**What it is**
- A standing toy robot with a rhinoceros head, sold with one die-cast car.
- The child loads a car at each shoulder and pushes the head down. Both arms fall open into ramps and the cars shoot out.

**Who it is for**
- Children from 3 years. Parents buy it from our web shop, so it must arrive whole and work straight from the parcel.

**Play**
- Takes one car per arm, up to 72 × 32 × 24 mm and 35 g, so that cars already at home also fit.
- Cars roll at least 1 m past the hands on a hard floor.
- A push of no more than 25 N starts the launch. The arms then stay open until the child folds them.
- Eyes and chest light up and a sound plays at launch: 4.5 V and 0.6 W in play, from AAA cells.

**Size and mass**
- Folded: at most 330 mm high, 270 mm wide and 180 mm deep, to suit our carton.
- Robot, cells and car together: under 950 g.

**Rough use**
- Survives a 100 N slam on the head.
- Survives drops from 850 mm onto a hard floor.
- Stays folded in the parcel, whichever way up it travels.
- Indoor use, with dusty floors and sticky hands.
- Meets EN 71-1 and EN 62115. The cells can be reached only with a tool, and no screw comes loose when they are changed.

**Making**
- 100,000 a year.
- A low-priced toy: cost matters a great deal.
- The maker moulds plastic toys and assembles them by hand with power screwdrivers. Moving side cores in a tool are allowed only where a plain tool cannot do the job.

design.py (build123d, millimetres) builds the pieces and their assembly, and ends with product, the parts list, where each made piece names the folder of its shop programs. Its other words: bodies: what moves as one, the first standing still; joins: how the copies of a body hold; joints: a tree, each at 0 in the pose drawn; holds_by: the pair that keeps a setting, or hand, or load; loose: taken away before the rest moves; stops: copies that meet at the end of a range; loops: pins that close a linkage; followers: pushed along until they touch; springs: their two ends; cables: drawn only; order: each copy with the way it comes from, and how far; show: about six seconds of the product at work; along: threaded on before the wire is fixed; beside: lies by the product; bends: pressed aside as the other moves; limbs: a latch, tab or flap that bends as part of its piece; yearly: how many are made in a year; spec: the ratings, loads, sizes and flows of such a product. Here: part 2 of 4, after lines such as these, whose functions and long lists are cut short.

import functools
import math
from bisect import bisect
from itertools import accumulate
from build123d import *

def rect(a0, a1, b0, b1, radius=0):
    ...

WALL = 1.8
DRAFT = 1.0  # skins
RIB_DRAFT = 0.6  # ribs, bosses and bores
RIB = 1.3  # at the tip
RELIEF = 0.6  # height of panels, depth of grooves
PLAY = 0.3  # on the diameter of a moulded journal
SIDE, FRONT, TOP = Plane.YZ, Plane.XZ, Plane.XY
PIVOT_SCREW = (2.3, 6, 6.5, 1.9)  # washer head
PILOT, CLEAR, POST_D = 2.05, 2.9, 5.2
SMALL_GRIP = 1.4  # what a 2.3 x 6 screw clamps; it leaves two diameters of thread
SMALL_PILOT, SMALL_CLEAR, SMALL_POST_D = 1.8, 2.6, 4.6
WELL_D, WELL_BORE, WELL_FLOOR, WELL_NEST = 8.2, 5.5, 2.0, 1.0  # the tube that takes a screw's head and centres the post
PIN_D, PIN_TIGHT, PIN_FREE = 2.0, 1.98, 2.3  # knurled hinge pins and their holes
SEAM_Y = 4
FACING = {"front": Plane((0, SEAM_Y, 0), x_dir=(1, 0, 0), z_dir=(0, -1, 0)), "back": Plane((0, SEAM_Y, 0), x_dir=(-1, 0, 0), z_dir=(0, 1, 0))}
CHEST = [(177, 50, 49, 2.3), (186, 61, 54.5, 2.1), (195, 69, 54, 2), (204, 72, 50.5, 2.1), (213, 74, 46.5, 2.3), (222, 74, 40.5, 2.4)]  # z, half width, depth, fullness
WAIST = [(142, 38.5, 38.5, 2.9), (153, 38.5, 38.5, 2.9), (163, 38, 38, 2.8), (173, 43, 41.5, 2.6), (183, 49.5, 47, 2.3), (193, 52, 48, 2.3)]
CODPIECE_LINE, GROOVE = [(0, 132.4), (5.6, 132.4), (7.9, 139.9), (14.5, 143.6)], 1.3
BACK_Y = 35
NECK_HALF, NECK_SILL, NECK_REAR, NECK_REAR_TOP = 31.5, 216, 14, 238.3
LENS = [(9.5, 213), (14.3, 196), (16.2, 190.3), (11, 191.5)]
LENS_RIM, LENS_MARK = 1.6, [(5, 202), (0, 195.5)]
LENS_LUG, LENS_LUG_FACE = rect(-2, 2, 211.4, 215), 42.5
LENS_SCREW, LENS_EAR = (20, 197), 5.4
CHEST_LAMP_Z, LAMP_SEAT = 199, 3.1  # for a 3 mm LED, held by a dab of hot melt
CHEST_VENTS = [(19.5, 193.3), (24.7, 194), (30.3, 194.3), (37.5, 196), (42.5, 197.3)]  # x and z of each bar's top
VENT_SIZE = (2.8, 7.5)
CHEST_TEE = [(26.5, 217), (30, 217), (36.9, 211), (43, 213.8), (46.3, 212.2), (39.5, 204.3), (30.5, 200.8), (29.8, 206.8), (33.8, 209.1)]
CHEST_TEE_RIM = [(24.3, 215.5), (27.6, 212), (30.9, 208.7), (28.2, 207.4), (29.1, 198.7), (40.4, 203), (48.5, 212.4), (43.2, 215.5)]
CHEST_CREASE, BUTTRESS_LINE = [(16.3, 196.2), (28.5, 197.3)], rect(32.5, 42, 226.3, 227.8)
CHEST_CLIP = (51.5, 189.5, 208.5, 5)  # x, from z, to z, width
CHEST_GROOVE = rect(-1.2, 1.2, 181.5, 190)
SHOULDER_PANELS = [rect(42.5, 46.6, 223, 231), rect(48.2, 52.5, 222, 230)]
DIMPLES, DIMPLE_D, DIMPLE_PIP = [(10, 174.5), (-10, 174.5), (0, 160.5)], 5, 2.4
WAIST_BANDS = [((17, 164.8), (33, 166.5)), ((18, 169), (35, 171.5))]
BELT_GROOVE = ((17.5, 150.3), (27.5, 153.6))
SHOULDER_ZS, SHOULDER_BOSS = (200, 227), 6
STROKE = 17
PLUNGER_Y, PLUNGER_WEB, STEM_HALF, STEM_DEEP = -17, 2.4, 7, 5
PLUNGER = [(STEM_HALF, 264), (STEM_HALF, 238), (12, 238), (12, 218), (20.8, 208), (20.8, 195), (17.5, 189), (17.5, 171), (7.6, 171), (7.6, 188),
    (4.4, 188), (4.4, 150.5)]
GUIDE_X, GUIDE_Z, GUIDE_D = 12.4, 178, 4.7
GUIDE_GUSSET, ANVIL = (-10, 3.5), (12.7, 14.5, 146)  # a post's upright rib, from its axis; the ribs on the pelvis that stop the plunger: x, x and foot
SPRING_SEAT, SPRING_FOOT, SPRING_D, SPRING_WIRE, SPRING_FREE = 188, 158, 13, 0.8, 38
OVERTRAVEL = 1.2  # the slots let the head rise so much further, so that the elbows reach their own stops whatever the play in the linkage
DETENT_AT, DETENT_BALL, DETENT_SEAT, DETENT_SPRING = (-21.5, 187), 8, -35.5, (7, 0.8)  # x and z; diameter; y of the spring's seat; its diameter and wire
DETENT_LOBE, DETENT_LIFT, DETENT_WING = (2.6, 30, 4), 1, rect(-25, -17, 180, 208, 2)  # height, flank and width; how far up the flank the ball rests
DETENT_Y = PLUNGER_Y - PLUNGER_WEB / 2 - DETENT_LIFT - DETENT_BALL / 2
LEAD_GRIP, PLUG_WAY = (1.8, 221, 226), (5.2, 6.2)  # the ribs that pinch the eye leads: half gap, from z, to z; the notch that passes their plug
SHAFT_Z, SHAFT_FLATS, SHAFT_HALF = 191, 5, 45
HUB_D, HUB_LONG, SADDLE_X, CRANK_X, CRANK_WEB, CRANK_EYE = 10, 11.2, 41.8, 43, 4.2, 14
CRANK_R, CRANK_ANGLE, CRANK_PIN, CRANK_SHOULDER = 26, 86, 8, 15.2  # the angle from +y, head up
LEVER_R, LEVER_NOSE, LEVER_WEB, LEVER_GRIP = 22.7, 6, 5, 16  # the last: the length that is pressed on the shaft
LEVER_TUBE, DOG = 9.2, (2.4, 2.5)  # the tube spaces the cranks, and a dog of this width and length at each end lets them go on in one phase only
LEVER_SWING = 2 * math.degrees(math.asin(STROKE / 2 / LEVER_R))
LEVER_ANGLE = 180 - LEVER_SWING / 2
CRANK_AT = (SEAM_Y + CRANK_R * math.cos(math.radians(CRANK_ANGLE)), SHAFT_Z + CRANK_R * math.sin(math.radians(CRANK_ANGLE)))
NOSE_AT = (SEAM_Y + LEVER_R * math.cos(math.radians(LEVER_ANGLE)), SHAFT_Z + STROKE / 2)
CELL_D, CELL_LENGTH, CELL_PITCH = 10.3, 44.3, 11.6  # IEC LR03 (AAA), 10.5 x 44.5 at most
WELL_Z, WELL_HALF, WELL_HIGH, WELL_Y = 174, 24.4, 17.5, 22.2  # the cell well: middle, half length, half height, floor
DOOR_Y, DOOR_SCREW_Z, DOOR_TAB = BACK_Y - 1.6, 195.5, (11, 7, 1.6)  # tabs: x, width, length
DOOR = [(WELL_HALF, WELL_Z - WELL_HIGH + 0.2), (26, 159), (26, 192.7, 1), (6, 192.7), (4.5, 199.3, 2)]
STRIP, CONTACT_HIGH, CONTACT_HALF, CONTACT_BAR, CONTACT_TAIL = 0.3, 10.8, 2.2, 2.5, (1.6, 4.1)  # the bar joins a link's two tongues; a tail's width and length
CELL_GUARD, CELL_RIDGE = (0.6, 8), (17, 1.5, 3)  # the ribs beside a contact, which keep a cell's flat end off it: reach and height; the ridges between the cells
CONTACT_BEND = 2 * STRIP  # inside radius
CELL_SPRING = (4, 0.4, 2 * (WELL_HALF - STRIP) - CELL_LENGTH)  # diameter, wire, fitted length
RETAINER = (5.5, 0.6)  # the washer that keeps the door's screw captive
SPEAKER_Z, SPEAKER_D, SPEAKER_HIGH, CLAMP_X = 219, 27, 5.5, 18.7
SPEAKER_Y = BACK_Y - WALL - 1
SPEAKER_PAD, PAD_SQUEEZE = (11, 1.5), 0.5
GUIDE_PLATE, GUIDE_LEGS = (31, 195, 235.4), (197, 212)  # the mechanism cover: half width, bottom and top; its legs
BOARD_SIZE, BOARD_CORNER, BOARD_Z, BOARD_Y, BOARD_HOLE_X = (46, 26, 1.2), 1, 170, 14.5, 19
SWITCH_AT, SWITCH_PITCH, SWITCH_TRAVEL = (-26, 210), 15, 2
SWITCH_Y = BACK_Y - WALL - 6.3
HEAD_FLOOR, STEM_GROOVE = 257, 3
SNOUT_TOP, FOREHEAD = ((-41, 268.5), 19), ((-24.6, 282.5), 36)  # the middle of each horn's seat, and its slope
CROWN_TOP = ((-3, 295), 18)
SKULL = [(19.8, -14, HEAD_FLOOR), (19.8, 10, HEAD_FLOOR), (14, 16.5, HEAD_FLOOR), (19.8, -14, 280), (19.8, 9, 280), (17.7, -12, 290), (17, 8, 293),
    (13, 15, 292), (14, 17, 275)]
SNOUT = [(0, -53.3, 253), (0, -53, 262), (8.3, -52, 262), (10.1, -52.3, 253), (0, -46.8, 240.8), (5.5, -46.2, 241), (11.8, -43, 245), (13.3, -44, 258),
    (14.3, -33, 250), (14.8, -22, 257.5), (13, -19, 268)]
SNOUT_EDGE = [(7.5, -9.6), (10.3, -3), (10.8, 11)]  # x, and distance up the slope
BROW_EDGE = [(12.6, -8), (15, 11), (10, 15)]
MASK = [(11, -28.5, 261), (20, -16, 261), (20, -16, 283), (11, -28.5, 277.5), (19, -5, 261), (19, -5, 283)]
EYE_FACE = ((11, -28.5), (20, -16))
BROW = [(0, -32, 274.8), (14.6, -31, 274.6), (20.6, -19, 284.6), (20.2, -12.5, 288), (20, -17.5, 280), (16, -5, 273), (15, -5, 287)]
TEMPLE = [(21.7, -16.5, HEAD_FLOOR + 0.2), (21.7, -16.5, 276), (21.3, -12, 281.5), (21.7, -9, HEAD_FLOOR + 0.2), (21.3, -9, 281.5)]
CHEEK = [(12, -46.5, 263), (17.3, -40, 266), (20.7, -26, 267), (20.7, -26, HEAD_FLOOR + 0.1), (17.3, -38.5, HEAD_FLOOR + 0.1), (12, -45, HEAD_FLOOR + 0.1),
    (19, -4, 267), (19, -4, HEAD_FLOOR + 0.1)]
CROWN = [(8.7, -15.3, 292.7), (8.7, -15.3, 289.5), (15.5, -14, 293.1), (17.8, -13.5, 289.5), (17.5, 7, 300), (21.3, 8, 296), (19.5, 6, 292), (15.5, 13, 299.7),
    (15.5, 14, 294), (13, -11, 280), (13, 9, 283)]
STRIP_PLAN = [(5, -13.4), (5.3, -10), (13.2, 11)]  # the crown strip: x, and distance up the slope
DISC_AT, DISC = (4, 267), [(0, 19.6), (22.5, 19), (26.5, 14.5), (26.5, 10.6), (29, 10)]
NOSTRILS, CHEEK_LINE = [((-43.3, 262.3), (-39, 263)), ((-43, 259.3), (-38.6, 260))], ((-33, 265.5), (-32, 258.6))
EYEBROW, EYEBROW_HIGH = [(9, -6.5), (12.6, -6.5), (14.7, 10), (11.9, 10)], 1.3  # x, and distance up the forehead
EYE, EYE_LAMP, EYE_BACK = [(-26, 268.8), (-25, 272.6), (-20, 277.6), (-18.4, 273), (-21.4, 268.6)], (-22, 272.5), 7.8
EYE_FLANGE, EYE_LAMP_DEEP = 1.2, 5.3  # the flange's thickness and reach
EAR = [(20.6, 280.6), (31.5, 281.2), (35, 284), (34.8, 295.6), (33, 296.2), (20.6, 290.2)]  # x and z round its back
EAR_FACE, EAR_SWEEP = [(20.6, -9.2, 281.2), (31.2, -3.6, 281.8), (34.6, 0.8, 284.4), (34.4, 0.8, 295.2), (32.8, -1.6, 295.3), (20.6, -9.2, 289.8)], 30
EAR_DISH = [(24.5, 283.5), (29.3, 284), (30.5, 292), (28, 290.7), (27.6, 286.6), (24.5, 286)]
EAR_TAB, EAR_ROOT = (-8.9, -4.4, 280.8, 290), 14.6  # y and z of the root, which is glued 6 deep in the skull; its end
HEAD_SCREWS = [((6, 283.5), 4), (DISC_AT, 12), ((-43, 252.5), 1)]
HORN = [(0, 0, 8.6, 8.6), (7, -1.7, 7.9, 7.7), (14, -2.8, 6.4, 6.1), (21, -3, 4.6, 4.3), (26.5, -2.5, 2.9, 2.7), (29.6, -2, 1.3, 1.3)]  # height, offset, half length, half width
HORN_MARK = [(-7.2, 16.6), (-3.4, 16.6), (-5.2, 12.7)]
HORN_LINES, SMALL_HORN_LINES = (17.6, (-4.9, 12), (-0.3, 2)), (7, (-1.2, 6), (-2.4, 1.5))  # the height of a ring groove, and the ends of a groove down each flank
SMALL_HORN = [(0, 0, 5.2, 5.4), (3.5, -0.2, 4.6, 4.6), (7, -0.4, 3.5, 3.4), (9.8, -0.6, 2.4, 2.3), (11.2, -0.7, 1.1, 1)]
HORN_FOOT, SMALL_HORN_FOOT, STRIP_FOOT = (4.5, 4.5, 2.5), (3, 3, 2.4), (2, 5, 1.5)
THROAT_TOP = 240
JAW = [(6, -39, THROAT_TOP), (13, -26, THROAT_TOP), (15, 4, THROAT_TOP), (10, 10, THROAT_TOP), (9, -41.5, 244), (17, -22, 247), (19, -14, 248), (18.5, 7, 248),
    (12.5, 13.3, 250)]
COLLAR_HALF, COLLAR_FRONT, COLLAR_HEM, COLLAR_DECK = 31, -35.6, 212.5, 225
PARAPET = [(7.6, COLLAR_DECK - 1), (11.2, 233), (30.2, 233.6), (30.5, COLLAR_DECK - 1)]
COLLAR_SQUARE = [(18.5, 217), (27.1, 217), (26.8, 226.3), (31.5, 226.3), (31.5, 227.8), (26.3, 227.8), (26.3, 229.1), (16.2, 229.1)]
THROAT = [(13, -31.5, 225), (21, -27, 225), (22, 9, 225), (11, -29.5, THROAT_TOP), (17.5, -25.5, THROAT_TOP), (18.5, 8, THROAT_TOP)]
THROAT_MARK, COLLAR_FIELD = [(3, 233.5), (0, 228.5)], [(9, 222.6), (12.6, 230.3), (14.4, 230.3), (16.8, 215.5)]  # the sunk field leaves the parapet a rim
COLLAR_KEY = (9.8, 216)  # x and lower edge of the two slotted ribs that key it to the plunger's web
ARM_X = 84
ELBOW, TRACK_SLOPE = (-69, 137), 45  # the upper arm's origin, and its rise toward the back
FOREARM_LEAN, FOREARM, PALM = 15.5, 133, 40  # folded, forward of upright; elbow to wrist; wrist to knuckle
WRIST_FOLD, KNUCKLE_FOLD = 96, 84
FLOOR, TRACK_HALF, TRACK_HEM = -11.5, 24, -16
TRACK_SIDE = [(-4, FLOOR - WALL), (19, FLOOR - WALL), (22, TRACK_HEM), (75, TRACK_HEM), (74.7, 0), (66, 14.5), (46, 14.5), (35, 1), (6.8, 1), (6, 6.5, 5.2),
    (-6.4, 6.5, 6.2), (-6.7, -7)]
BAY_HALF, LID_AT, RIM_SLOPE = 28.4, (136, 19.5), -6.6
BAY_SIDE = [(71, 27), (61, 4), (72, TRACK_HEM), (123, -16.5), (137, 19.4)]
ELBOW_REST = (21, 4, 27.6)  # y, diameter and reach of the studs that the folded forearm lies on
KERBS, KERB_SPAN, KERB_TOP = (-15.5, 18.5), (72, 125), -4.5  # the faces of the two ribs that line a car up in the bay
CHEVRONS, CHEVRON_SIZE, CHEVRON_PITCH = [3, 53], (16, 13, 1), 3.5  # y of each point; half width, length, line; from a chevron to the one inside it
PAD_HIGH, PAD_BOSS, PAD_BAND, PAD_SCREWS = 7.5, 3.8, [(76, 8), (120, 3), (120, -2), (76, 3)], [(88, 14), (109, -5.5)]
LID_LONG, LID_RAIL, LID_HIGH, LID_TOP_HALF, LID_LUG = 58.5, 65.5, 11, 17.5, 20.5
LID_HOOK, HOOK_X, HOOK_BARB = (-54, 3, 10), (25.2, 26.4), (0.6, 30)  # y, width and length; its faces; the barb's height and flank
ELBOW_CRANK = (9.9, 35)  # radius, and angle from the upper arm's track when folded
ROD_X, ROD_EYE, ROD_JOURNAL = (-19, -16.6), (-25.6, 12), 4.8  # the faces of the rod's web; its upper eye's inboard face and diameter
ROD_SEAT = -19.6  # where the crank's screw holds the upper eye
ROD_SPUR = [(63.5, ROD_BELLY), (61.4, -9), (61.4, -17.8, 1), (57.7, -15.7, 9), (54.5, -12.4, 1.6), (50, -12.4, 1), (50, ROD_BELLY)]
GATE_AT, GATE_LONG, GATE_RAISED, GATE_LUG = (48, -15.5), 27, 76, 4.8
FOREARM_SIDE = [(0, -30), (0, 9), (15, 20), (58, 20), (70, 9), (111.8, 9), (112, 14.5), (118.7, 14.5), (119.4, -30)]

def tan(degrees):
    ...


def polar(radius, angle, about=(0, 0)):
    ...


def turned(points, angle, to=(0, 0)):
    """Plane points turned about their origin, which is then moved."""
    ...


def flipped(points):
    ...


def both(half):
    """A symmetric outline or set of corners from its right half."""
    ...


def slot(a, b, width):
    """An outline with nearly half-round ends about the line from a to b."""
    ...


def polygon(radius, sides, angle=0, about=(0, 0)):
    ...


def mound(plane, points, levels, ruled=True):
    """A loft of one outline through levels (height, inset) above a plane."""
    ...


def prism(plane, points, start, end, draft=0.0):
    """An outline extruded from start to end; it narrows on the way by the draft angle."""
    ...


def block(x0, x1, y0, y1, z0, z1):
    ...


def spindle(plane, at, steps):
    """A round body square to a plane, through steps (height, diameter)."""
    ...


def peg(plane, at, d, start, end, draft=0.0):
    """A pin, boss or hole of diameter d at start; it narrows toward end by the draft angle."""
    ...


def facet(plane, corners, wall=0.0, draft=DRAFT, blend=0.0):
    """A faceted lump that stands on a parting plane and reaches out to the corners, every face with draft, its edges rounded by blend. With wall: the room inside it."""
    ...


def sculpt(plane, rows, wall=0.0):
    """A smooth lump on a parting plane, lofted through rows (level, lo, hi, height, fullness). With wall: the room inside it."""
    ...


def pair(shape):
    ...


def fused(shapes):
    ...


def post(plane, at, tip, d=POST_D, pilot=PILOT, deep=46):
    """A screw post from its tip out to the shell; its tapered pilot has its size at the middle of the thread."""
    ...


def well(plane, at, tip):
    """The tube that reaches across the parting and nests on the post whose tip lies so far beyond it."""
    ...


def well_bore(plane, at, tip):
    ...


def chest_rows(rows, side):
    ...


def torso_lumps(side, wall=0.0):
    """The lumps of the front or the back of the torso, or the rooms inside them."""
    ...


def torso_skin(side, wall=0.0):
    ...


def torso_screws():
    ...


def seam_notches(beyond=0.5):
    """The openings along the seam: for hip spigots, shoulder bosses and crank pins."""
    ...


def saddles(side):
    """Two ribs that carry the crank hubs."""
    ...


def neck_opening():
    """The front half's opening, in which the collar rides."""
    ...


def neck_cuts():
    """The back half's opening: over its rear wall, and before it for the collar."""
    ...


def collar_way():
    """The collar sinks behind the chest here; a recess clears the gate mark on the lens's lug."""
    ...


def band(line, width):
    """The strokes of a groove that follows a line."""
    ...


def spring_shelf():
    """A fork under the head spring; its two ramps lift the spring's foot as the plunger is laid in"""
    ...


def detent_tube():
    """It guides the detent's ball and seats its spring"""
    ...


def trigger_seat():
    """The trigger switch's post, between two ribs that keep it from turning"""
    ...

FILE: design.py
def make_torso_front():
    plane, rows = FACING["front"], chest_rows(CHEST, "front")
    sunk = torso_lumps("front", RELIEF)
    paired = lambda points: (points, flipped(points))
    with BuildPart() as torso:
        add(torso_skin("front"))
        # vent bars, the rims of the chest's panels, side clips and waist bands
        bars = [prism(plane, points, 32, 58, RIB_DRAFT) for x, z in CHEST_VENTS
            for points in paired(slot((x, z - 1), (x - 1, z + 1 - VENT_SIZE[1]), VENT_SIZE[0]))]
        proud = sculpt(plane, rows, -1.5)
        add([bar & proud for bar in bars])
        proud = sculpt(plane, rows, -RELIEF)
        add([prism(plane, points, 25, 58, RIB_DRAFT) & proud for points in paired(CHEST_TEE_RIM)])
        x, low, high, wide = CHEST_CLIP
        for way in (-1, 1):
            add(mound(plane, rect(way * x - wide / 2, way * x + wide / 2, low + 3, high, 2), [(18, 0), (38, 0.25), (39.5, 1.4)]))
            add([mound(plane, rect(way * x - wide / 2 - 0.7, way * x + wide / 2 + 0.7, z - 1.5, z + 1.5, 1.4), [(18, 0), (39, 0.25), (40.3, 1)])
                for z in (low + 4, high - 1)])
        proud = sculpt(plane, chest_rows(WAIST, "front"), -RELIEF)
        add([prism(plane, points, 12, 45, RIB_DRAFT) & proud for a, b in WAIST_BANDS for points in paired(slot(a, b, 3.2))])
        # sunk panels, grooves and dimples
        deep = sculpt(plane, rows, 0.85)
        add([prism(plane, points, 25, 60, -DRAFT) - deep - sunk["waist"] - [torso_lumps("front")[name] for name in ("yoke", "collar", "buttress", "abdomen")]
            for points in (*paired(CHEST_TEE), CHEST_GROOVE)], mode=Mode.SUBTRACT)
        add(fused([prism(plane, points, 30, 48) for points in band([*flipped(CODPIECE_LINE[1:]), *CODPIECE_LINE[1:]], GROOVE)]) - sunk["codpiece"],
            mode=Mode.SUBTRACT)
        add([prism(plane, points, 5, 40, -RIB_DRAFT) - sunk["yoke"] for panel in SHOULDER_PANELS for points in paired(panel)], mode=Mode.SUBTRACT)
        add([prism(plane, points, 40, 60) - sculpt(plane, rows, 0.4) for points in paired(slot(*CHEST_CREASE, 0.9))], mode=Mode.SUBTRACT)
        add([prism(plane, points, 36, 45) - sunk["collar"] - sunk["buttress"] for points in paired(BUTTRESS_LINE)], mode=Mode.SUBTRACT)
        add([prism(plane, points, 25, 50) - sunk["belt"] for points in paired(slot(*BELT_GROOVE, 1.8))], mode=Mode.SUBTRACT)
        add([peg(plane, at, DIMPLE_D, 40, 60) - peg(plane, at, DIMPLE_PIP, 39, 61) - torso_lumps("front", 0.85)["abdomen"] for at in DIMPLES], mode=Mode.SUBTRACT)
        # hollow, with posts, saddles, the neck's cheeks, plunger guides and stops, spring shelf, detent tube and trigger seat left standing
        face = SEAM_Y - PLUNGER_Y + PLUNGER_WEB / 2 + 0.15
        guides = [post(plane, (x, GUIDE_Z), face - PLUNGER_WEB - 0.4, GUIDE_D, SMALL_PILOT, 12) for x in (-GUIDE_X, GUIDE_X)]
        guides += [prism(plane, rect(x + way * 2.9 - 1, x + way * 2.9 + 1, GUIDE_Z - RIB / 2, GUIDE_Z + RIB / 2), face, 50, -RIB_DRAFT)
            for x in (-GUIDE_X, GUIDE_X) for way in (-1, 1)]
        guides += [prism(plane, rect(x - RIB / 2, x + RIB / 2, *(GUIDE_Z + z for z in GUIDE_GUSSET)), face + 0.1, 50, -RIB_DRAFT)
            - peg(plane, (x, GUIDE_Z), 3, 0, 52) for x in (-GUIDE_X, GUIDE_X)]
        guides += [prism(plane, points, face - 5, 50, -RIB_DRAFT) for points in paired(rect(*ANVIL, min(z for x, z in PLUNGER if x > GUIDE_X) - STROKE - 0.07))]
        cheeks = [prism(plane, points, 0, 45, -RIB_DRAFT) for points in paired(rect(NECK_HALF + 0.9, NECK_HALF + 0.9 + RIB, COLLAR_HEM - 1, 260))]
        posts = [post(plane, at, tip) for at, tip in torso_screws()]
        posts += [post(plane, at, LENS_LUG_FACE + SMALL_GRIP, SMALL_POST_D, SMALL_PILOT) for at in both([LENS_SCREW])]
        add(torso_skin("front", WALL) - posts - saddles("front") - guides - cheeks - trigger_seat() - [spring_shelf(), detent_tube()], mode=Mode.SUBTRACT)
        add([neck_opening(), collar_way(), lens_window(), *seam_notches()], mode=Mode.SUBTRACT)
    return torso.part


def lens_window(gap=0.0):
    return mound(FACING["front"], both(LENS), [(41.5, gap - 0.35), (60, gap + 0.3)])


def make_chest_lens():
    """It fills the chest's window from behind; on its back a tube holds the lamp, a lug takes the mould's gate, and two ears are screwed to the chest."""
    plane, rows = FACING["front"], chest_rows(CHEST, "front")
    with BuildPart() as lens:
        add(sculpt(plane, rows, -RELIEF) & lens_window(0.12))
        add(sculpt(plane, rows, -2 * RELIEF) & mound(plane, both(LENS[:2] + [(14, 193.6)]), [(45, LENS_RIM), (60, LENS_RIM + 0.4)]))
        add(prism(plane, both(LENS_MARK), 45, 60, -DRAFT) - sculpt(plane, rows, -0.4), mode=Mode.SUBTRACT)
        tube = peg(plane, (0, CHEST_LAMP_Z), 5.4, chest_lamp_seat(), 60, -RIB_DRAFT) - peg(plane, (0, CHEST_LAMP_Z), LAMP_SEAT, 40, 61)
        lug = prism(plane, LENS_LUG, LENS_LUG_FACE, 50)
        (x, z), half = LENS_SCREW, LENS_EAR / 2
        legs = pair(prism(plane, [(12.4, z - half), (x, z - half), (x, z + half), (11, z + half)], LENS_LUG_FACE, 56, -RIB_DRAFT) & lens_window(0.12)
            & sculpt(plane, rows))
        add(sculpt(plane, rows, WALL) - [tube, lug], mode=Mode.SUBTRACT)
        add(legs)
        ear = [(13, z - half), (x + half, z - half, 2.5), (x + half, z + half, 2.5), (12, z + half)]
        add(pair(prism(plane, ear, LENS_LUG_FACE, LENS_LUG_FACE + SMALL_GRIP, RIB_DRAFT) - peg(plane, LENS_SCREW, SMALL_CLEAR, 40, 50)))
        add(lug & lens_window(0.12).split(plane.offset(LENS_LUG_FACE + 2), Keep.BOTTOM))
    return lens.part


def chest_lamp_seat():
    return CHEST[3][2] - 4


def door_outline(slide=0.0):
    return both([(x, z + slide * (z > WELL_Z), *radius) for x, z, *radius in DOOR])


def well_room():
    plane, floor = FACING["back"], WELL_Y - SEAM_Y
    (reach, high), (long, wide, low) = CELL_GUARD, CELL_RIDGE
    beside = [z + way * (CONTACT_HALF + 0.2 + RIB / 2) for z, _ in cell_places() for way in (-1, 1)]
    guards = [rib for z in beside
        for rib in pair(prism(plane, rect(WELL_HALF - STRIP - reach, WELL_HALF + 1, z - RIB / 2, z + RIB / 2), floor + high, floor - 1, -RIB_DRAFT))]
    ridges = [prism(plane, rect(-long, long, z - wide / 2, z + wide / 2), floor - 1, floor + low, DRAFT) for z in (WELL_Z - CELL_PITCH / 2, WELL_Z + CELL_PITCH / 2)]
    return prism(plane, rect(-WELL_HALF, WELL_HALF, WELL_Z - WELL_HIGH, WELL_Z + WELL_HIGH), floor, BACK_Y, -RIB_DRAFT) - guards - ridges


def contact_places():
    """Side (x), height and kind of the four cell contacts: the cells lie in series, the two ends have solder tails."""
    return [(1, WELL_Z - CELL_PITCH, "end"), (-1, WELL_Z - CELL_PITCH / 2, "link"), (1, WELL_Z + CELL_PITCH / 2, "link"), (-1, WELL_Z + CELL_PITCH, "end")]


def contact_tails(kind):
    """From a contact's middle to the axis of each of its cells, where a tongue and its tail lie."""
    return [0] if kind == "end" else [-CELL_PITCH / 2, CELL_PITCH / 2]


def cell_places():
    """Height of each cell, and the side (x) of its minus end."""
    return [(WELL_Z + k * CELL_PITCH, way) for k, way in ((-1, 1), (0, -1), (1, 1))]


def tab_pockets():
    x, wide, _ = DOOR_TAB
    low = WELL_Z - WELL_HIGH
    return [prism(FACING["back"], rect(way * x - wide / 2 - 0.3, way * x + wide / 2 + 0.3, low - 2.6, low + 0.6), BACK_Y - WALL - SEAM_Y, WELL_Y - 3 - SEAM_Y,
        -RIB_DRAFT) for way in (-1, 1)]


def back_openings():
    """Cell well, door recess, tail slits, grille and switch slot."""
    plane, face = FACING["back"], BACK_Y - SEAM_Y
    recess = mound(plane, door_outline(DOOR_TAB[2]), [(DOOR_Y - SEAM_Y, -0.2), (face + 1, -0.25)])
    grip = CONTACT_TAIL[0] / 2 + 0.1
    slits = [block(way * (WELL_HALF - 1.1), way * WELL_HALF, WELL_Y - 3, WELL_Y + 1, z + tail - grip, z + tail + grip) for way, z, kind in contact_places()
        for tail in contact_tails(kind)]
    grille = [peg(plane, polar(radius, 360 * k / count, (0, SPEAKER_Z)), 2, face - 3, face + 1) for radius, count in ((0, 1), (4.5, 6), (9, 12))
        for k in range(count)]
    knob = prism(plane, rect(-SWITCH_AT[0] - 1.8, -SWITCH_AT[0] + 1.8, SWITCH_AT[1] - 3, SWITCH_AT[1] + 3), face - 3, face + 1)
    return [well_room(), recess, *slits, *grille, knob]


def make_torso_back():
    plane, face, floor = FACING["back"], BACK_Y - SEAM_Y, WELL_Y - SEAM_Y
    with BuildPart() as torso:
        add(torso_skin("back"))
        wells = [well(plane, at, tip) for at, tip in torso_screws()]
        cell_box = prism(plane, rect(-WELL_HALF - WALL, WELL_HALF + WALL, WELL_Z - WELL_HIGH - WALL, WELL_Z + WELL_HIGH + WALL, 2), floor - WALL,
            face, -RIB_DRAFT)
        door_seat = mound(plane, door_outline(DOOR_TAB[2]), [(face - 3.4, -1.5), (face, -1.6)])
        insert_boss = peg(plane, (0, DOOR_SCREW_Z), 7.4, face - 8.5, face, -RIB_DRAFT)
        sunk = DOOR_Y - SEAM_Y - RETAINER[1]
        insert_hole = spindle(plane, (0, DOOR_SCREW_Z), [(face - 7, 4), (sunk, 4), (sunk, RETAINER[0] + 0.3), (face, RETAINER[0] + 0.4)])
        seat = SPEAKER_Y - SEAM_Y
        ring = peg(plane, (0, SPEAKER_Z), SPEAKER_D + 3, face - WALL - 3, face, -DRAFT)
        ring -= spindle(plane, (0, SPEAKER_Z), [(face - 6, SPEAKER_D + 0.5), (seat, SPEAKER_D + 0.3), (seat, SPEAKER_D - 2.5), (face + 1, SPEAKER_D - 2.7)])
        posts = [post(plane, (x, SPEAKER_Z), SPEAKER_Y - SPEAKER_HIGH - SEAM_Y, SMALL_POST_D, SMALL_PILOT) for x in (-CLAMP_X, CLAMP_X)]
        posts += [post(plane, (-SWITCH_AT[0], SWITCH_AT[1] + way * SWITCH_PITCH / 2), SWITCH_Y - SEAM_Y, SMALL_POST_D, SMALL_PILOT) for way in (-1, 1)]
        add(torso_skin("back", WALL) - wells - saddles("back") - [cell_box, door_seat, insert_boss, ring] - posts, mode=Mode.SUBTRACT)
        add([tube.split(plane.offset(1), Keep.BOTTOM) for tube in wells])
        add([post(plane, (x, BOARD_Z), BOARD_Y - SEAM_Y, SMALL_POST_D, SMALL_PILOT).split(plane.offset(floor - 1), Keep.BOTTOM)
            for x in (-BOARD_HOLE_X, BOARD_HOLE_X)])
        add([well_bore(plane, at, tip) for at, tip in torso_screws()], mode=Mode.SUBTRACT)
        add([*neck_cuts(), *back_openings(), *tab_pockets(), *seam_notches(), insert_hole], mode=Mode.SUBTRACT)
    return torso.part


def make_battery_door():
    """It hooks in with two tabs and is held by one captive screw"""
    plane, inside = FACING["back"], DOOR_Y - SEAM_Y
    x, wide, long = DOOR_TAB
    edge = DOOR[0][1]
    with BuildPart() as door:
        add(prism(plane, door_outline(), inside, BACK_Y - SEAM_Y, DRAFT))
        for way in (-1, 1):
            add(prism(SIDE, [(DOOR_Y + 0.5, edge + 1.5), (DOOR_Y, edge), (DOOR_Y - 0.3, edge), (DOOR_Y - 0.3, edge - long), (DOOR_Y - 1.5, edge - long),
                (DOOR_Y - 1.5, edge + 1.5)], way * x - wide / 2, way * x + wide / 2))
        add(peg(plane, (0, DOOR_SCREW_Z), 3.2, inside - 1, inside + 3), mode=Mode.SUBTRACT)
    return door.part


def contact_outline(kind, tail_long):
    x, half, bar = contact_tails(kind)[-1], CONTACT_TAIL[0] / 2, CONTACT_HIGH - CONTACT_BAR
    outer = [(x + CONTACT_HALF, CONTACT_HIGH), (x + CONTACT_HALF, 0), (x + half, 0), (x + half, -tail_long)]
    return both(outer + ([(x - half, -tail_long), (x - half, 0), (x - CONTACT_HALF, 0), (x - CONTACT_HALF, bar)] if x else []))

def contact(kind, folded=True):
    """A plate on the well's end wall; its tails pass through the floor and are folded over"""
    (wide, long), radius = CONTACT_TAIL, CONTACT_BEND + STRIP / 2
    straight = WALL - CONTACT_BEND - 0.05
    with BuildPart() as plate:
        add(prism(TOP, contact_outline(kind, straight if folded else long), 0, STRIP))
        for x in contact_tails(kind) if folded else ():
            with BuildSketch(SIDE.offset(x)):
                with BuildLine():
                    lead = Line((-straight, STRIP / 2), (-straight - 0.1, STRIP / 2))
                    bend = JernArc(lead @ 1, lead % 1, radius, -90)
                    PolarLine(bend @ 1, long - straight - 0.1 - bend.length, direction=bend % 1)
                trace(line_width=STRIP)
            extrude(amount=wide / 2, both=True)
    return plate.part


def make_end_contact():
    return contact("end")


def make_link_contact():
    return contact("link")


def coil(d, gauge, length):
    with BuildPart() as spring:
        with BuildSketch():
            Circle(d / 2)
            Circle(d / 2 - gauge, mode=Mode.SUBTRACT)
        extrude(amount=length)
    return spring.part


def make_cell_spring():
    """It bears within the 4.3 mm minus contact of an IEC LR03, with 2.7 N when the cell is 43.5 long and 4.5 N at 44.5"""
    return coil(*CELL_SPRING)


def make_head_spring():
    """It lifts with 2.3 N, and with 7 N against the 25 N of the open arms: past the detent they fall all the way and stay open"""
    return coil(SPRING_D, SPRING_WIRE, SPRING_SEAT - SPRING_FOOT)


def detent_spring_length():
    d, wire = DETENT_SPRING
    return DETENT_Y - math.sqrt((DETENT_BALL / 2) ** 2 - (d / 2 - wire) ** 2) - DETENT_SEAT


def make_detent_spring():
    """With the plunger's play taken up it presses the ball on the greased lobe with 8 N, and 15 N at the crest: the head holds the folded arms with 17 N
    or more, and 8 to 19 N from a hand trip it"""
    return coil(*DETENT_SPRING, detent_spring_length())


def make_detent_ball():
    with BuildPart() as ball:
        Sphere(DETENT_BALL / 2)
    return ball.part


def cover_reach():
    """From the mechanism cover's face to the speaker's magnet and its two posts."""
    return SPEAKER_Y - SPEAKER_HIGH - NECK_REAR


def make_mechanism_cover():
    """The collar slides on its face; behind, it hides the switch and clamps the speaker"""
    (half, low, top), reach = GUIDE_PLATE, cover_reach()
    leg = rect(half - 0.3 - RIB, half - 0.3, *(z - SPEAKER_Z for z in GUIDE_LEGS))
    with BuildPart() as cover:
        add(prism(TOP, rect(-half, half, low - SPEAKER_Z, top - SPEAKER_Z, 2), 0, WALL, DRAFT))
        add([prism(TOP, points, BACK_Y - WALL - NECK_REAR - 0.2, 1, -RIB_DRAFT) for points in (leg, flipped(leg))])
        ring = reach - SPEAKER_PAD[1] + PAD_SQUEEZE
        add(peg(TOP, (0, 0), 9, ring, 1, -RIB_DRAFT) - peg(TOP, (0, 0), 9 - 2 * RIB, ring, 0, RIB_DRAFT))
        for x in (-CLAMP_X, CLAMP_X):
            add(peg(TOP, (x, 0), 7.4, reach, 1, -RIB_DRAFT))
            add(spindle(TOP, (x, 0), [(-1, 5.1), (reach - SMALL_GRIP, 4.8), (reach - SMALL_GRIP, SMALL_CLEAR), (reach + 1, SMALL_CLEAR)]), mode=Mode.SUBTRACT)
    return cover.part


def make_board():
    with BuildPart() as board:
        with BuildSketch():
            RectangleRounded(*BOARD_SIZE[:2], BOARD_CORNER)
        extrude(amount=BOARD_SIZE[2])
        with Locations(TOP.offset(BOARD_SIZE[2])), GridLocations(2 * BOARD_HOLE_X, 0, 2, 1):
            Hole(2.7 / 2)
    return board.part


def make_shoulder_flange():
    """A bow that passes behind the crank pin and takes both bosses of an upper arm"""
    half = (SHOULDER_ZS[1] - SHOULDER_ZS[0]) / 2
    with BuildPart() as flange:
        add(prism(TOP, both([(half + 4.4, -4.4, 4), (half + 4.4, 4, 3), (half - 1, 13, 4)]), 0, WELL_FLOOR, DRAFT))
        add(prism(TOP, rect(-half + 4.6, half - 4.6, -9, 7.5, 3), -1, 3, -DRAFT), mode=Mode.SUBTRACT)
        for x in (-half, half):
            add(peg(TOP, (x, 0), 8.6, 0, 2 * WELL_FLOOR, DRAFT))
            add(spindle(TOP, (x, 0), [(-1, SHOULDER_BOSS + 0.6), (2.2, SHOULDER_BOSS + 0.1), (2.2, CLEAR), (5, CLEAR)]), mode=Mode.SUBTRACT)
    return flange.part


def plunger_half():
    """The plunger on one side of its web's middle"""
    top, groove = PLUNGER[0][1], (HEAD_FLOOR - 0.2, HEAD_FLOOR + WALL + 0.3)
    with BuildPart() as half:
        add([prism(FRONT, points, 0, PLUNGER_WEB / 2) for points in (both(PLUNGER), DETENT_WING)])
        for way in (-1, 1):
            flange = prism(FRONT, rect(way * (STEM_HALF - 1.8), way * STEM_HALF, SPRING_SEAT, top), 0, STEM_DEEP, RIB_DRAFT)
            add(flange - block(-9, 9, -9, -STEM_GROOVE, *groove))
        add(prism(FRONT, rect(-STEM_HALF, STEM_HALF, SPRING_SEAT, SPRING_SEAT + 2), 0, SPRING_D / 2, RIB_DRAFT))
        add(prism(FRONT, rect(-0.9, 0.9, PLUNGER[-1][1], SPRING_SEAT + 1), 0, PLUNGER[-1][0], RIB_DRAFT))
        grip = SPRING_D / 2 - SPRING_WIRE  # the spring's top coil is pushed over these two cheeks, and stays on
        add(prism(SIDE, [(-1, SPRING_SEAT - 5), (-PLUNGER[-1][0] + 0.2, SPRING_SEAT - 5), (-grip + 0.02, SPRING_SEAT - 2),
            (-grip + 0.02, SPRING_SEAT + 1), (-1, SPRING_SEAT + 1)], -0.6, 0.6))
        add(prism(FRONT, rect(-6, 6, NOSE_AT[1] - 5.2, NOSE_AT[1] + 5.2), 0, 1.7))
    return half.part


def make_plunger():
    """The neck: it carries head and collar, slides on two posts, lands on the pelvis, takes the lever's nose in a window and has the detent's lobe"""
    gap, face, (high, flank, wide), (x, z) = (LEVER_NOSE + PLAY) / 2, PLUNGER_WEB / 2, DETENT_LOBE, DETENT_AT
    ramp, foot = high / tan(flank), z - (DETENT_LIFT + DETENT_BALL / 2 * (1 - 1 / math.cos(math.radians(flank)))) / tan(flank)
    pinch, low, top = LEAD_GRIP
    with BuildPart() as plunger:
        add([plunger_half(), plunger_half().mirror(FRONT)])
        add(prism(FRONT, rect(-6, 6, NOSE_AT[1] - 5.2, NOSE_AT[1] + 5.2), 1, STEM_DEEP - 0.5, RIB_DRAFT))
        add(prism(FRONT, rect(-3.4, 3.4, NOSE_AT[1] - gap, NOSE_AT[1] + gap), -3, 0)
            + prism(FRONT, rect(-3.4, 3.4, NOSE_AT[1] - gap, NOSE_AT[1] + gap), 0, 6, -RIB_DRAFT), mode=Mode.SUBTRACT)
        add(prism(SIDE, [(0, foot), (-face, foot), (-face - high, foot + ramp), (-face - high, foot + ramp + 0.6), (-face, foot + 2 * ramp + 0.6),
            (0, foot + 2 * ramp + 0.6)], x - wide / 2, x + wide / 2))
        add(pair(prism(FRONT, rect(pinch, pinch + RIB, low, top), 0, -face - 2.5)))
        with BuildSketch(FRONT):
            with Locations(*both([(GUIDE_X, GUIDE_Z + (STROKE + 0.5 - OVERTRAVEL) / 2)])):
                SlotOverall(STROKE + GUIDE_D + 0.5 + OVERTRAVEL, GUIDE_D + PLAY, rotation=90)
        extrude(amount=PLUNGER_WEB, both=True, mode=Mode.SUBTRACT)
    return plunger.part


def hexagon(flats, angle=0):
    return polygon(flats / math.sqrt(3), 6, angle)


def make_cross_shaft():
    with BuildPart() as shaft:
        with BuildSketch():
            RegularPolygon(SHAFT_FLATS / 2, 6, major_radius=False)
        extrude(amount=SHAFT_HALF, both=True)
    return shaft.part


def make_lever():
    """Its nose lies in the plunger's window, and its tube reaches from crank to crank"""
    middle, half, phase, (wide, long) = LEVER_WEB / 2, CRANK_X - HUB_LONG - 0.1, CRANK_ANGLE - LEVER_ANGLE, DOG
    with BuildPart() as lever:
        add(prism(TOP, [(1.5, -4.3), (8, -4.7), (LEVER_R - 3, -2), (LEVER_R, -2), (LEVER_R, 2), (LEVER_R - 3, 2), (8, 4.7), (1.5, 4.3)], 0, LEVER_WEB, RIB_DRAFT))
        add(peg(TOP, (LEVER_R, 0), LEVER_NOSE, 0, LEVER_WEB, RIB_DRAFT))
        for way in (-1, 1):
            end = middle + way * half
            add(peg(TOP, (0, 0), LEVER_TUBE, 0, end, RIB_DRAFT))
            add(prism(TOP, turned(rect(0, LEVER_TUBE / 2 - 0.55, -wide / 2, wide / 2), phase), end - way, end + way * long, RIB_DRAFT))
        bore = [(LEVER_GRIP / 2, 0), (LEVER_GRIP / 2 + 1, -0.08), (half + long + 0.1, -0.35)]
        add(mound(TOP, hexagon(SHAFT_FLATS - 0.08, phase), [(middle + z, inset) for z, inset in sorted(both(bore))]), mode=Mode.SUBTRACT)
    return lever.part


def make_crank():
    """Its hub turns in the torso's saddle; its pin reaches into the bay and carries the rod."""
    bottom, shoulder, tip = SHAFT_HALF - CRANK_X + 0.1, CRANK_SHOULDER, ARM_X + ROD_SEAT + 0.2 - CRANK_X
    with BuildPart() as crank:
        edge = [(0, HUB_D / 2 - 0.1), (HUB_D - 2, CRANK_EYE / 2 + 0.5), (CRANK_R, CRANK_EYE / 2 - 0.1)]
        add(prism(TOP, edge + [(x, -y) for x, y in edge[::-1]], 0, CRANK_WEB, DRAFT))
        add([peg(TOP, (0, 0), HUB_D, 0, CRANK_WEB, DRAFT), peg(TOP, (0, 0), HUB_D, 0, -HUB_LONG, RIB_DRAFT),
            peg(TOP, (CRANK_R, 0), CRANK_EYE, 0, CRANK_WEB, DRAFT)])
        add(spindle(TOP, (CRANK_R, 0), [(0, CRANK_PIN), (shoulder, CRANK_PIN - 0.35), (shoulder, ROD_JOURNAL), (tip - 0.4, ROD_JOURNAL - 0.12),
            (tip, ROD_JOURNAL - 0.8)]))
        add(spindle(TOP, (CRANK_R, 0), [(-1, 4.4), (shoulder - 2, 4), (shoulder - 2, SMALL_PILOT), (tip + 1, SMALL_PILOT)]), mode=Mode.SUBTRACT)
        add(mound(TOP, hexagon(SHAFT_FLATS - 0.08), [(-HUB_LONG, -0.4), (0.5 - HUB_LONG, -0.06), (bottom - 7.4, 0), (bottom, 0)]), mode=Mode.SUBTRACT)
        add(prism(TOP, rect(0, HUB_D, -DOG[0] / 2 - 0.2, DOG[0] / 2 + 0.2), DOG[1] + 0.3 - HUB_LONG, -HUB_LONG - 1, -RIB_DRAFT), mode=Mode.SUBTRACT)
    return crank.part


def seat_plane(seat):
    (y, z), slope = seat
    return Plane((0, y, z), x_dir=(1, 0, 0), z_dir=(0, -math.sin(math.radians(slope)), math.cos(math.radians(slope))))


def on_seat(seat, points, lift=0.0):
    return [tuple(seat_plane(seat).from_local_coords((x, along, lift))) for x, along in points]


@functools.cache
def head_lumps(wall=0.0):
    """The lumps of half the head, or the rooms inside them."""
    corners = {"skull": (SKULL, 0), "snout": (SNOUT + on_seat(SNOUT_TOP, SNOUT_EDGE), 2), "mask": (MASK, 0),
        "brow": (BROW + on_seat(FOREHEAD, BROW_EDGE), 0.8), "cheek": (CHEEK, 0), "temple": (TEMPLE, 0), "crown": (CROWN, 0.8)}
    lumps = {name: facet(SIDE, points, wall, blend=blend) for name, (points, blend) in corners.items()}
    if wall > 1:
        lumps["crown"] = lumps["crown"].split(seat_plane(CROWN_TOP).offset(-wall).rotated((0, DRAFT, 0)), Keep.BOTTOM)
    return lumps | {"disc": spindle(SIDE, DISC_AT,
        [(x - wall * (0.4 if k == 1 else 1), d - 2.2 * wall) for k, (x, d) in enumerate(DISC[:3] if wall else DISC)])}


@functools.cache
def head_skin(wall=0.0):
    return fused(list(head_lumps(wall).values()))


def half_foot(foot, gap=0.0):
    """Neck and flange under a horn or the crown strip, on one side of the seam."""
    (wide, long, flange), neck = foot, WALL + 0.3
    plan = both([(wide + flange + gap, -long - flange - gap, flange), (wide + flange + gap, long + flange + gap, flange)])
    slab = prism(SIDE, rect(-20, 20, -neck - flange - gap, -neck + gap), 0, wide + flange + 1, DRAFT) & prism(TOP, plan, -9, 0)
    return prism(SIDE, rect(-long - gap, long + gap, -neck - 1, 0.5), 0, wide + gap, DRAFT) + slab


def seam_pockets(beyond=0.0):
    """What the core forms along the head's seam: the seats of horns and crown strip, the field between the eyebrows, the neck's notch, the eye."""
    pockets = []
    for seat, foot in ((SNOUT_TOP, HORN_FOOT), (FOREHEAD, SMALL_HORN_FOOT), (CROWN_TOP, STRIP_FOOT)):
        pockets.append(seat_plane(seat) * half_foot(foot, 0.15))
    start, end = STRIP_PLAN[0][1], STRIP_PLAN[-1][1]
    bed = seat_plane(CROWN_TOP) * (prism(SIDE, rect(start - 3, end + 0.3, -0.05, 5), 0, 14, DRAFT)
        & prism(TOP, both([(STRIP_PLAN[0][0] + 0.1, start - 3), *((x + 0.15, y) for x, y in STRIP_PLAN[1:]), (STRIP_PLAN[-1][0] + 0.15, end + 1)]), -1, 6))
    neck = prism(SIDE, rect(PLUNGER_Y - STEM_GROOVE - 0.25, PLUNGER_Y + STEM_GROOVE + 0.25, HEAD_FLOOR - 1, HEAD_FLOOR + 3), 0, STEM_HALF + 0.15, DRAFT)
    (near, low), *_, (far, high) = EYEBROW
    field = seat_plane(FOREHEAD) * (prism(SIDE, rect(low - 3, high + 0.6, -0.3 - 2 * beyond, EYEBROW_HIGH + 0.6), 0, far + 2, DRAFT)
        & prism(TOP, both([(near - 0.1 + beyond, low - 3), (far + 0.5 + beyond, high + 0.6)]), -2, 3))
    return [*pockets, bed, field, neck, eye_plug(0.05, 2)]


def eye_plug(gap=0.0, back=EYE_BACK):
    """The eye's outline, narrowing outward so that the lens can only go in from inside."""
    (x0, y0), (x1, y1) = EYE_FACE
    face = Plane((x0, y0, 0), z_dir=(y1 - y0, x0 - x1, 0))
    return mound(SIDE, EYE, [(x, (x - 18) * tan(2 * DRAFT) - gap) for x in (back, 22)]).split(face.offset(0.2 + 4 * gap), Keep.BOTTOM)


def ear_socket(wall=0.0, draft=-RIB_DRAFT):
    """The hole for an ear's root or, with wall, the collar round it."""
    (y0, y1, z0, z1), through = EAR_TAB, 0 if wall else 1
    return prism(SIDE, rect(y0 - wall, y1 + wall, z0 - wall, z1 + wall, wall), EAR_ROOT - through, EAR[0][0] + through, draft)


def eye_socket():
    """The tube that the eye's flange seats on"""
    return mound(SIDE, EYE, [(EYE_BACK + EYE_FLANGE, -RIB - 0.4), (22, -RIB - 0.55)])


def head_half(screwed):
    """Half the head on the +x side of its seam; the screws go in through the robot's right half."""
    sunk = head_lumps(RELIEF)
    with BuildPart() as head:
        add([head_skin(), ear_socket(WALL - 0.3, RIB_DRAFT), seat_plane(FOREHEAD) * prism(TOP, EYEBROW, -1, EYEBROW_HIGH, 5)])
        add([prism(SIDE, slot((y0, z0 + 1.45), (y1, z1 + 1.45), 1.1), 12, 20, RIB_DRAFT) & head_lumps(-RELIEF)["cheek"] for (y0, z0), (y1, z1) in NOSTRILS])
        add(prism(SIDE, slot(*CHEEK_LINE, 0.9), 15, 22) - sunk["cheek"], mode=Mode.SUBTRACT)
        add([prism(SIDE, slot(a, b, 1.6), 11, 20, -DRAFT) - sunk["cheek"] - head_lumps()["snout"] for a, b in NOSTRILS], mode=Mode.SUBTRACT)
        add(peg(SIDE, DISC_AT, 7.4, DISC[-1][0] - 1, 30, -10), mode=Mode.SUBTRACT)
        features = [well(SIDE, at, tip) if screwed else post(SIDE, at, tip) for at, tip in HEAD_SCREWS]
        add(head_skin(WALL) - features - [eye_socket(), ear_socket(WALL + 0.2)], mode=Mode.SUBTRACT)
        if screwed:
            add([tube.split(SIDE.offset(1), Keep.BOTTOM) for tube in features])
            add([well_bore(SIDE, at, tip) for at, tip in HEAD_SCREWS], mode=Mode.SUBTRACT)
        add([*seam_pockets(), ear_socket()], mode=Mode.SUBTRACT)
    return head.part


def make_left_head():
    return head_half(False)


def make_right_head():
    return mirror(head_half(True), SIDE)


def horn_skin(rows, sunk=0.0):
    with BuildPart(mode=Mode.PRIVATE) as cone:
        for height, offset, long, wide in rows:
            with BuildSketch(TOP.offset(height)), Locations((0, offset)):
                Ellipse(wide - sunk, long - sunk)
        loft()
    return cone.solid()


def horn(rows, foot, lines, marks=()):
    ring, *flank = lines
    grooves = [block(-12, 12, -15, 15, ring - 0.35, ring + 0.35), *(prism(SIDE, points, -12, 12) for points in (slot(*flank, 0.7), *marks))]
    with BuildPart() as cone:
        add(horn_skin(rows))
        add([groove - horn_skin(rows, 0.35) for groove in grooves], mode=Mode.SUBTRACT)
        add(pair(half_foot(foot)))
        add(horn_core(rows, foot), mode=Mode.SUBTRACT)
    return cone.part


def horn_core(rows, foot, grow=0.0):
    height, offset = rows[3][0] - 2, rows[3][1] / 2
    return Solid.make_loft([Pos(0, y, z) * Wire.make_circle(radius + grow)
        for y, z, radius in ((0, -20, foot[1] / 2 + 0.3), (0, 0, foot[1] / 2), (offset, height + grow, 1.1))], ruled=True)


def make_horn():
    return horn(HORN, HORN_FOOT, HORN_LINES, [HORN_MARK])


def make_small_horn():
    return horn(SMALL_HORN, SMALL_HORN_FOOT, SMALL_HORN_LINES)


def make_crown_strip():
    with BuildPart() as strip:
        start, end = STRIP_PLAN[0][1], STRIP_PLAN[-1][1]
        side = prism(SIDE, [(start, 0), (end, 0), (end, 1.75), (start + 3, 1.75), (start + 2.5, 2.3), (start + 0.8, 2.3)], 0, 14, DRAFT + 0.1)
        add(side & prism(TOP, both(STRIP_PLAN), -1, 3))
        mirror(about=SIDE)
        add(pair(half_foot(STRIP_FOOT)))
    return strip.part


def lamp_hole(grow=0.0):
    end = EYE_BACK + EYE_LAMP_DEEP + grow / 2
    return spindle(SIDE, EYE_LAMP, [(0, LAMP_SEAT + grow), (end - 1.6, LAMP_SEAT + grow), (end - 0.6, 2.2 + grow), (end, 0.8 + grow)])


def make_left_eye():
    with BuildPart() as eye:
        add(eye_plug())
        add(mound(SIDE, EYE, [(EYE_BACK, -EYE_FLANGE - 0.35), (EYE_BACK + EYE_FLANGE, -EYE_FLANGE - 0.3)])
            & prism(SIDE, rect(EYE[0][0] - 0.4, 0, EYE[-1][1] - 0.6, 290), 0, 20))
        add(lamp_hole(), mode=Mode.SUBTRACT)
    return eye.part


def make_right_eye():
    return mirror(make_left_eye(), SIDE)


def ear_back(x):
    return EAR_TAB[1] + (x - EAR[0][0]) * tan(EAR_SWEEP)


def make_left_ear():
    y0, y1, z0, z1 = EAR_TAB
    plate = lambda sunk: [(x, y + sunk, z) for x, y, z in EAR_FACE] + [(x, ear_back(x) + sunk, z) for x, z in EAR]
    with BuildPart() as ear:
        ConvexPolyhedron(plate(0), align=None)
        add(prism(FRONT, EAR_DISH, 0, 10, -DRAFT) - ConvexPolyhedron(plate(RELIEF), align=None, mode=Mode.PRIVATE), mode=Mode.SUBTRACT)
        add(prism(FRONT, rect(EAR_ROOT, EAR[0][0] + 0.4, z0 + 0.02, z1 - 0.02), 0.02 - y1, -y0 - 0.1, RIB_DRAFT))
    return ear.part


def make_right_ear():
    return mirror(make_left_ear(), SIDE)


def stem_hole(low, high):
    """It fits the plunger's flanges; between them it is deep enough at the back for the plug of the eye leads."""
    x, y, (half, deep) = STEM_HALF + 0.15, STEM_DEEP + 0.15, PLUG_WAY
    return prism(TOP, both([(x, PLUNGER_Y - y), (x, PLUNGER_Y + y), (half, PLUNGER_Y + y), (half, PLUNGER_Y + deep)]), low, high)


def jaw_plane():
    return Plane((0, 0, HEAD_FLOOR - 0.1), x_dir=(1, 0, 0), z_dir=(0, 0, -1))


def under_chin():
    """All that lies above the jaw's rim, which follows the underside of the snout."""
    return prism(SIDE, [(-50, 235.3), (-32.5, 249.2), (-21, HEAD_FLOOR - 0.1), (30, HEAD_FLOOR - 0.1), (30, 290), (-50, 290)], -40, 40)


def make_jaw():
    with BuildPart() as jaw:
        add(facet(jaw_plane(), both(JAW)))
        add(facet(jaw_plane(), both(JAW), WALL), mode=Mode.SUBTRACT)
        add([under_chin(), stem_hole(THROAT_TOP - 1, THROAT_TOP + 4)], mode=Mode.SUBTRACT)
    return jaw.part


def collar_skin(wall=0.0):
    deck = [(x, y, COLLAR_DECK) for x in (-COLLAR_HALF, COLLAR_HALF) for y in (COLLAR_FRONT, NECK_REAR - 0.5)]
    return facet(TOP.offset(COLLAR_HEM), deck, wall) + facet(TOP.offset(COLLAR_HEM), both([(x, y, z - 0.1) for x, y, z in THROAT]), wall)


def make_collar():
    with BuildPart() as collar:
        add(collar_skin())
        lean = prism(TOP, rect(-COLLAR_HALF, COLLAR_HALF, COLLAR_FRONT, COLLAR_FRONT + 3), COLLAR_HEM, 235, DRAFT)
        add([prism(FRONT, points, 30, 40) & lean for points in (PARAPET, flipped(PARAPET))])
        add([prism(FRONT, points, -COLLAR_FRONT - 0.95, 40, -5) for points in (COLLAR_SQUARE, flipped(COLLAR_SQUARE))], mode=Mode.SUBTRACT)
        add(prism(FRONT, both(COLLAR_FIELD), -COLLAR_FRONT - 0.8, 40, -5), mode=Mode.SUBTRACT)
        add(prism(FRONT, both(THROAT_MARK), 28, 33) - mound(FRONT, both(THROAT_MARK), [(27, 0.7), (34, 0.8)])
            - facet(TOP.offset(COLLAR_HEM), both(THROAT), RELIEF), mode=Mode.SUBTRACT)
        x, low = COLLAR_KEY
        web = prism(TOP, rect(-20, 20, PLUNGER_Y - PLUNGER_WEB / 2 - 0.1, PLUNGER_Y + PLUNGER_WEB / 2 + 0.1), THROAT_TOP, low - 1, -RIB_DRAFT)
        keys = pair(prism(TOP, rect(x - RIB / 2, x + RIB / 2, COLLAR_FRONT, NECK_REAR), low, THROAT_TOP, -RIB_DRAFT) - web)
        add([collar_skin(WALL) - keys, stem_hole(THROAT_TOP - 4, THROAT_TOP + 1)], mode=Mode.SUBTRACT)
    return collar.part


def upper_frame(way):
    return Location(Plane((way * ARM_X, *ELBOW), x_dir=(1, 0, 0), z_dir=(0, *polar(1, 90 + TRACK_SLOPE))))


def fore_frame(way):
    return Location(Plane((way * ARM_X, *ELBOW), x_dir=(-1, 0, 0), z_dir=(0, *polar(1, FOREARM_LEAN))))


def palm_frame(way):
    return fore_frame(way) * Pos(0, FOREARM, 0) * Rot(WRIST_FOLD, 0, 0)


def finger_frame(way):
    return palm_frame(way) * Pos(0, PALM, 0) * Rot(KNUCKLE_FOLD, 0, 0)


def on_track(point):
    """A point (y, z) of the robot in the upper arm's own y and z."""
    return turned([(point[0] - ELBOW[0], point[1] - ELBOW[1])], -TRACK_SLOPE)[0]


def elbow_crank():
    """The rod's lower pin in the forearm's y and z."""
    return polar(ELBOW_CRANK[0], 90 + FOREARM_LEAN - TRACK_SLOPE - ELBOW_CRANK[1])


def pivot_boss(y, width, foot, face, wall):
    """A round-topped boss inside a side wall, for the screw of a pivot at y"""
    half, lean = width / 2, (width / 2 - foot) * tan(RIB_DRAFT + 0.1)
    side = prism(SIDE, [(y - half - lean, foot), (y + half + lean, foot), (y + half, half + 0.1, half - 0.1), (y - half, half + 0.1, half - 0.1)],
        face - 1, wall)
    return pair(side & prism(FRONT, [(face, foot - 1), (wall + 1, foot - 1), (wall + 1, half + 1), (face + lean, half + 1)], 9 - y, -9 - y))


def lead_in(y, far, face, wall, foot, top):
    """Wedges that turn a car off the walls before it reaches a pair of bosses"""
    return pair(prism(TOP, [(face, y), (wall + 0.5, y), (wall + 0.5, far), (wall + 0.1, far)], foot, top, RIB_DRAFT))


def chevron(y, way, inside=0):
    """A groove that points along a track; inside: how far within the outer one it lies."""
    half, long, line = CHEVRON_SIZE
    y, half, long = y + way * inside, half * (1 - inside / long), long - inside
    return both([(0, y), (half, y + way * long), (half, y + way * (long + 1.4 * line)), (0, y + way * 1.4 * line)])


def track_room():
    """The room that the cars run in, from the elbow to the back of the bay."""
    drafted = lambda half: between(half, -60, 190, FLOOR, FLOOR + 70)
    bay = prism(SIDE, [(63.3, 4), (71.6, FLOOR), (123, FLOOR), (150.2, FLOOR + 70), (55, FLOOR + 70), (55, 6), (63.2, 6)], -40, 40) & drafted(BAY_HALF - 2.2)
    walls = [prism(FRONT, [(way * (TRACK_HALF - 2.2), FLOOR - 1), (way * (TRACK_HALF + 0.15), FLOOR - 1), (way * (TRACK_HALF - 0.15), 14.5),
        (way * (TRACK_HALF - 1.9), 14.5)], -50, -80) & prism(SIDE, TRACK_SIDE, -30, 30) for way in (-1, 1)]
    return (drafted(TRACK_HALF - 2.1) & block(-40, 40, -60, 100, -20, 70)) + bay, walls


def under_track():
    return prism(TOP, both([(TRACK_HALF - 2, -60), (TRACK_HALF - 2, 76), (BAY_HALF - 2, 76), (BAY_HALF - 2, 190)]), FLOOR - WALL, -60, -DRAFT)


def gate_opening():
    """The hole for the gate, with a slot for the rod's spur."""
    y, half, edge, end = GATE_AT[0], TRACK_HALF - 2.1, ROD_X[1] + 0.5, ROD_SPUR[0][0]
    return prism(TOP, [(-half, y - GATE_LONG - 0.5), (half, y - GATE_LONG - 0.5), (half, y + 3.8), (edge, y + 3.8), (edge, end), (-half, end)],
        FLOOR - WALL - 0.5, FLOOR + 0.5)


def kerbs():
    (inboard, outboard), (start, end) = KERBS, KERB_SPAN
    plans = [[(face, start), (face, end), (face + way * (RIB + 0.2), end), (face + way * (RIB + 0.2), start + RIB + 0.2), (way * (TRACK_HALF - 1), start + RIB + 0.2),
        (way * (TRACK_HALF - 1), start)] for face, way in ((inboard, -1), (outboard, 1))]
    return [prism(TOP, plan, FLOOR - 0.5, KERB_TOP, RIB_DRAFT) + prism(TOP, rect(plan[1][0], plan[2][0], end - 3, end + 3), FLOOR - 0.5, KERB_TOP, RIB_DRAFT)
        & prism(SIDE, BAY_SIDE, -30, 30) for plan in plans]


def elbow_rest():
    """The stud's place on the upper arm, against the edge of the folded forearm's side."""
    y, d, _ = ELBOW_REST
    (y0, z0), (y1, z1) = turned([(along, -up) for along, up in FOREARM_SIDE[1:3]], 90 + FOREARM_LEAN - TRACK_SLOPE)
    slope = (z1 - z0) / (y1 - y0)
    return y, z0 + slope * (y - y0) - (d / 2 + 0.02) * math.hypot(1, slope)


def lid_frame():
    return Pos(0, *LID_AT) * Rot(RIM_SLOPE, 0, 0)


def hook_window():
    """The barb of the lid's hook lies in it"""
    y, wide, long = LID_HOOK
    return lid_frame() * prism(SIDE, rect(y - wide / 2 - 0.6, y + wide / 2 + 0.6, -long - 1, 2.45 - long), BAY_HALF - 3, BAY_HALF + 1)

def crank_slot():
    ends = [on_track(polar(CRANK_R, CRANK_ANGLE + LEVER_SWING * k, (SEAM_Y, SHAFT_Z))) for k in (0, 0.5, 1)]
    return fused([prism(SIDE, slot(a, b, CRANK_PIN + 1.6 + 0.1 * k), -BAY_HALF - 1, -BAY_HALF + 3) for k, (a, b) in enumerate(zip(ends, ends[1:]))])


def upper_arm_holes():
    """All that the side slides pierce."""
    holes = [peg(SIDE, GATE_AT, PIN_TIGHT, 21, 26), peg(SIDE, LID_AT, PIN_TIGHT, LID_LUG - 1, 31), peg(SIDE, (0, 0), PILOT, 17, 25), hook_window()]
    holes = [hole for one in holes for hole in pair(one)]
    holes += [peg(SIDE, at, SMALL_PILOT, BAY_HALF - 1.3, BAY_HALF + 6) for at in PAD_SCREWS]
    holes += [peg(SIDE, on_track((SEAM_Y, z)), PILOT, -BAY_HALF + 3, -BAY_HALF - 6) for z in SHOULDER_ZS]
    access = peg(SIDE, on_track(CRANK_AT), PIVOT_SCREW[2] + 1, BAY_HALF - 3, BAY_HALF + 1)  # for the rod's screw, under the pad
    return [*holes, crank_slot(), access]
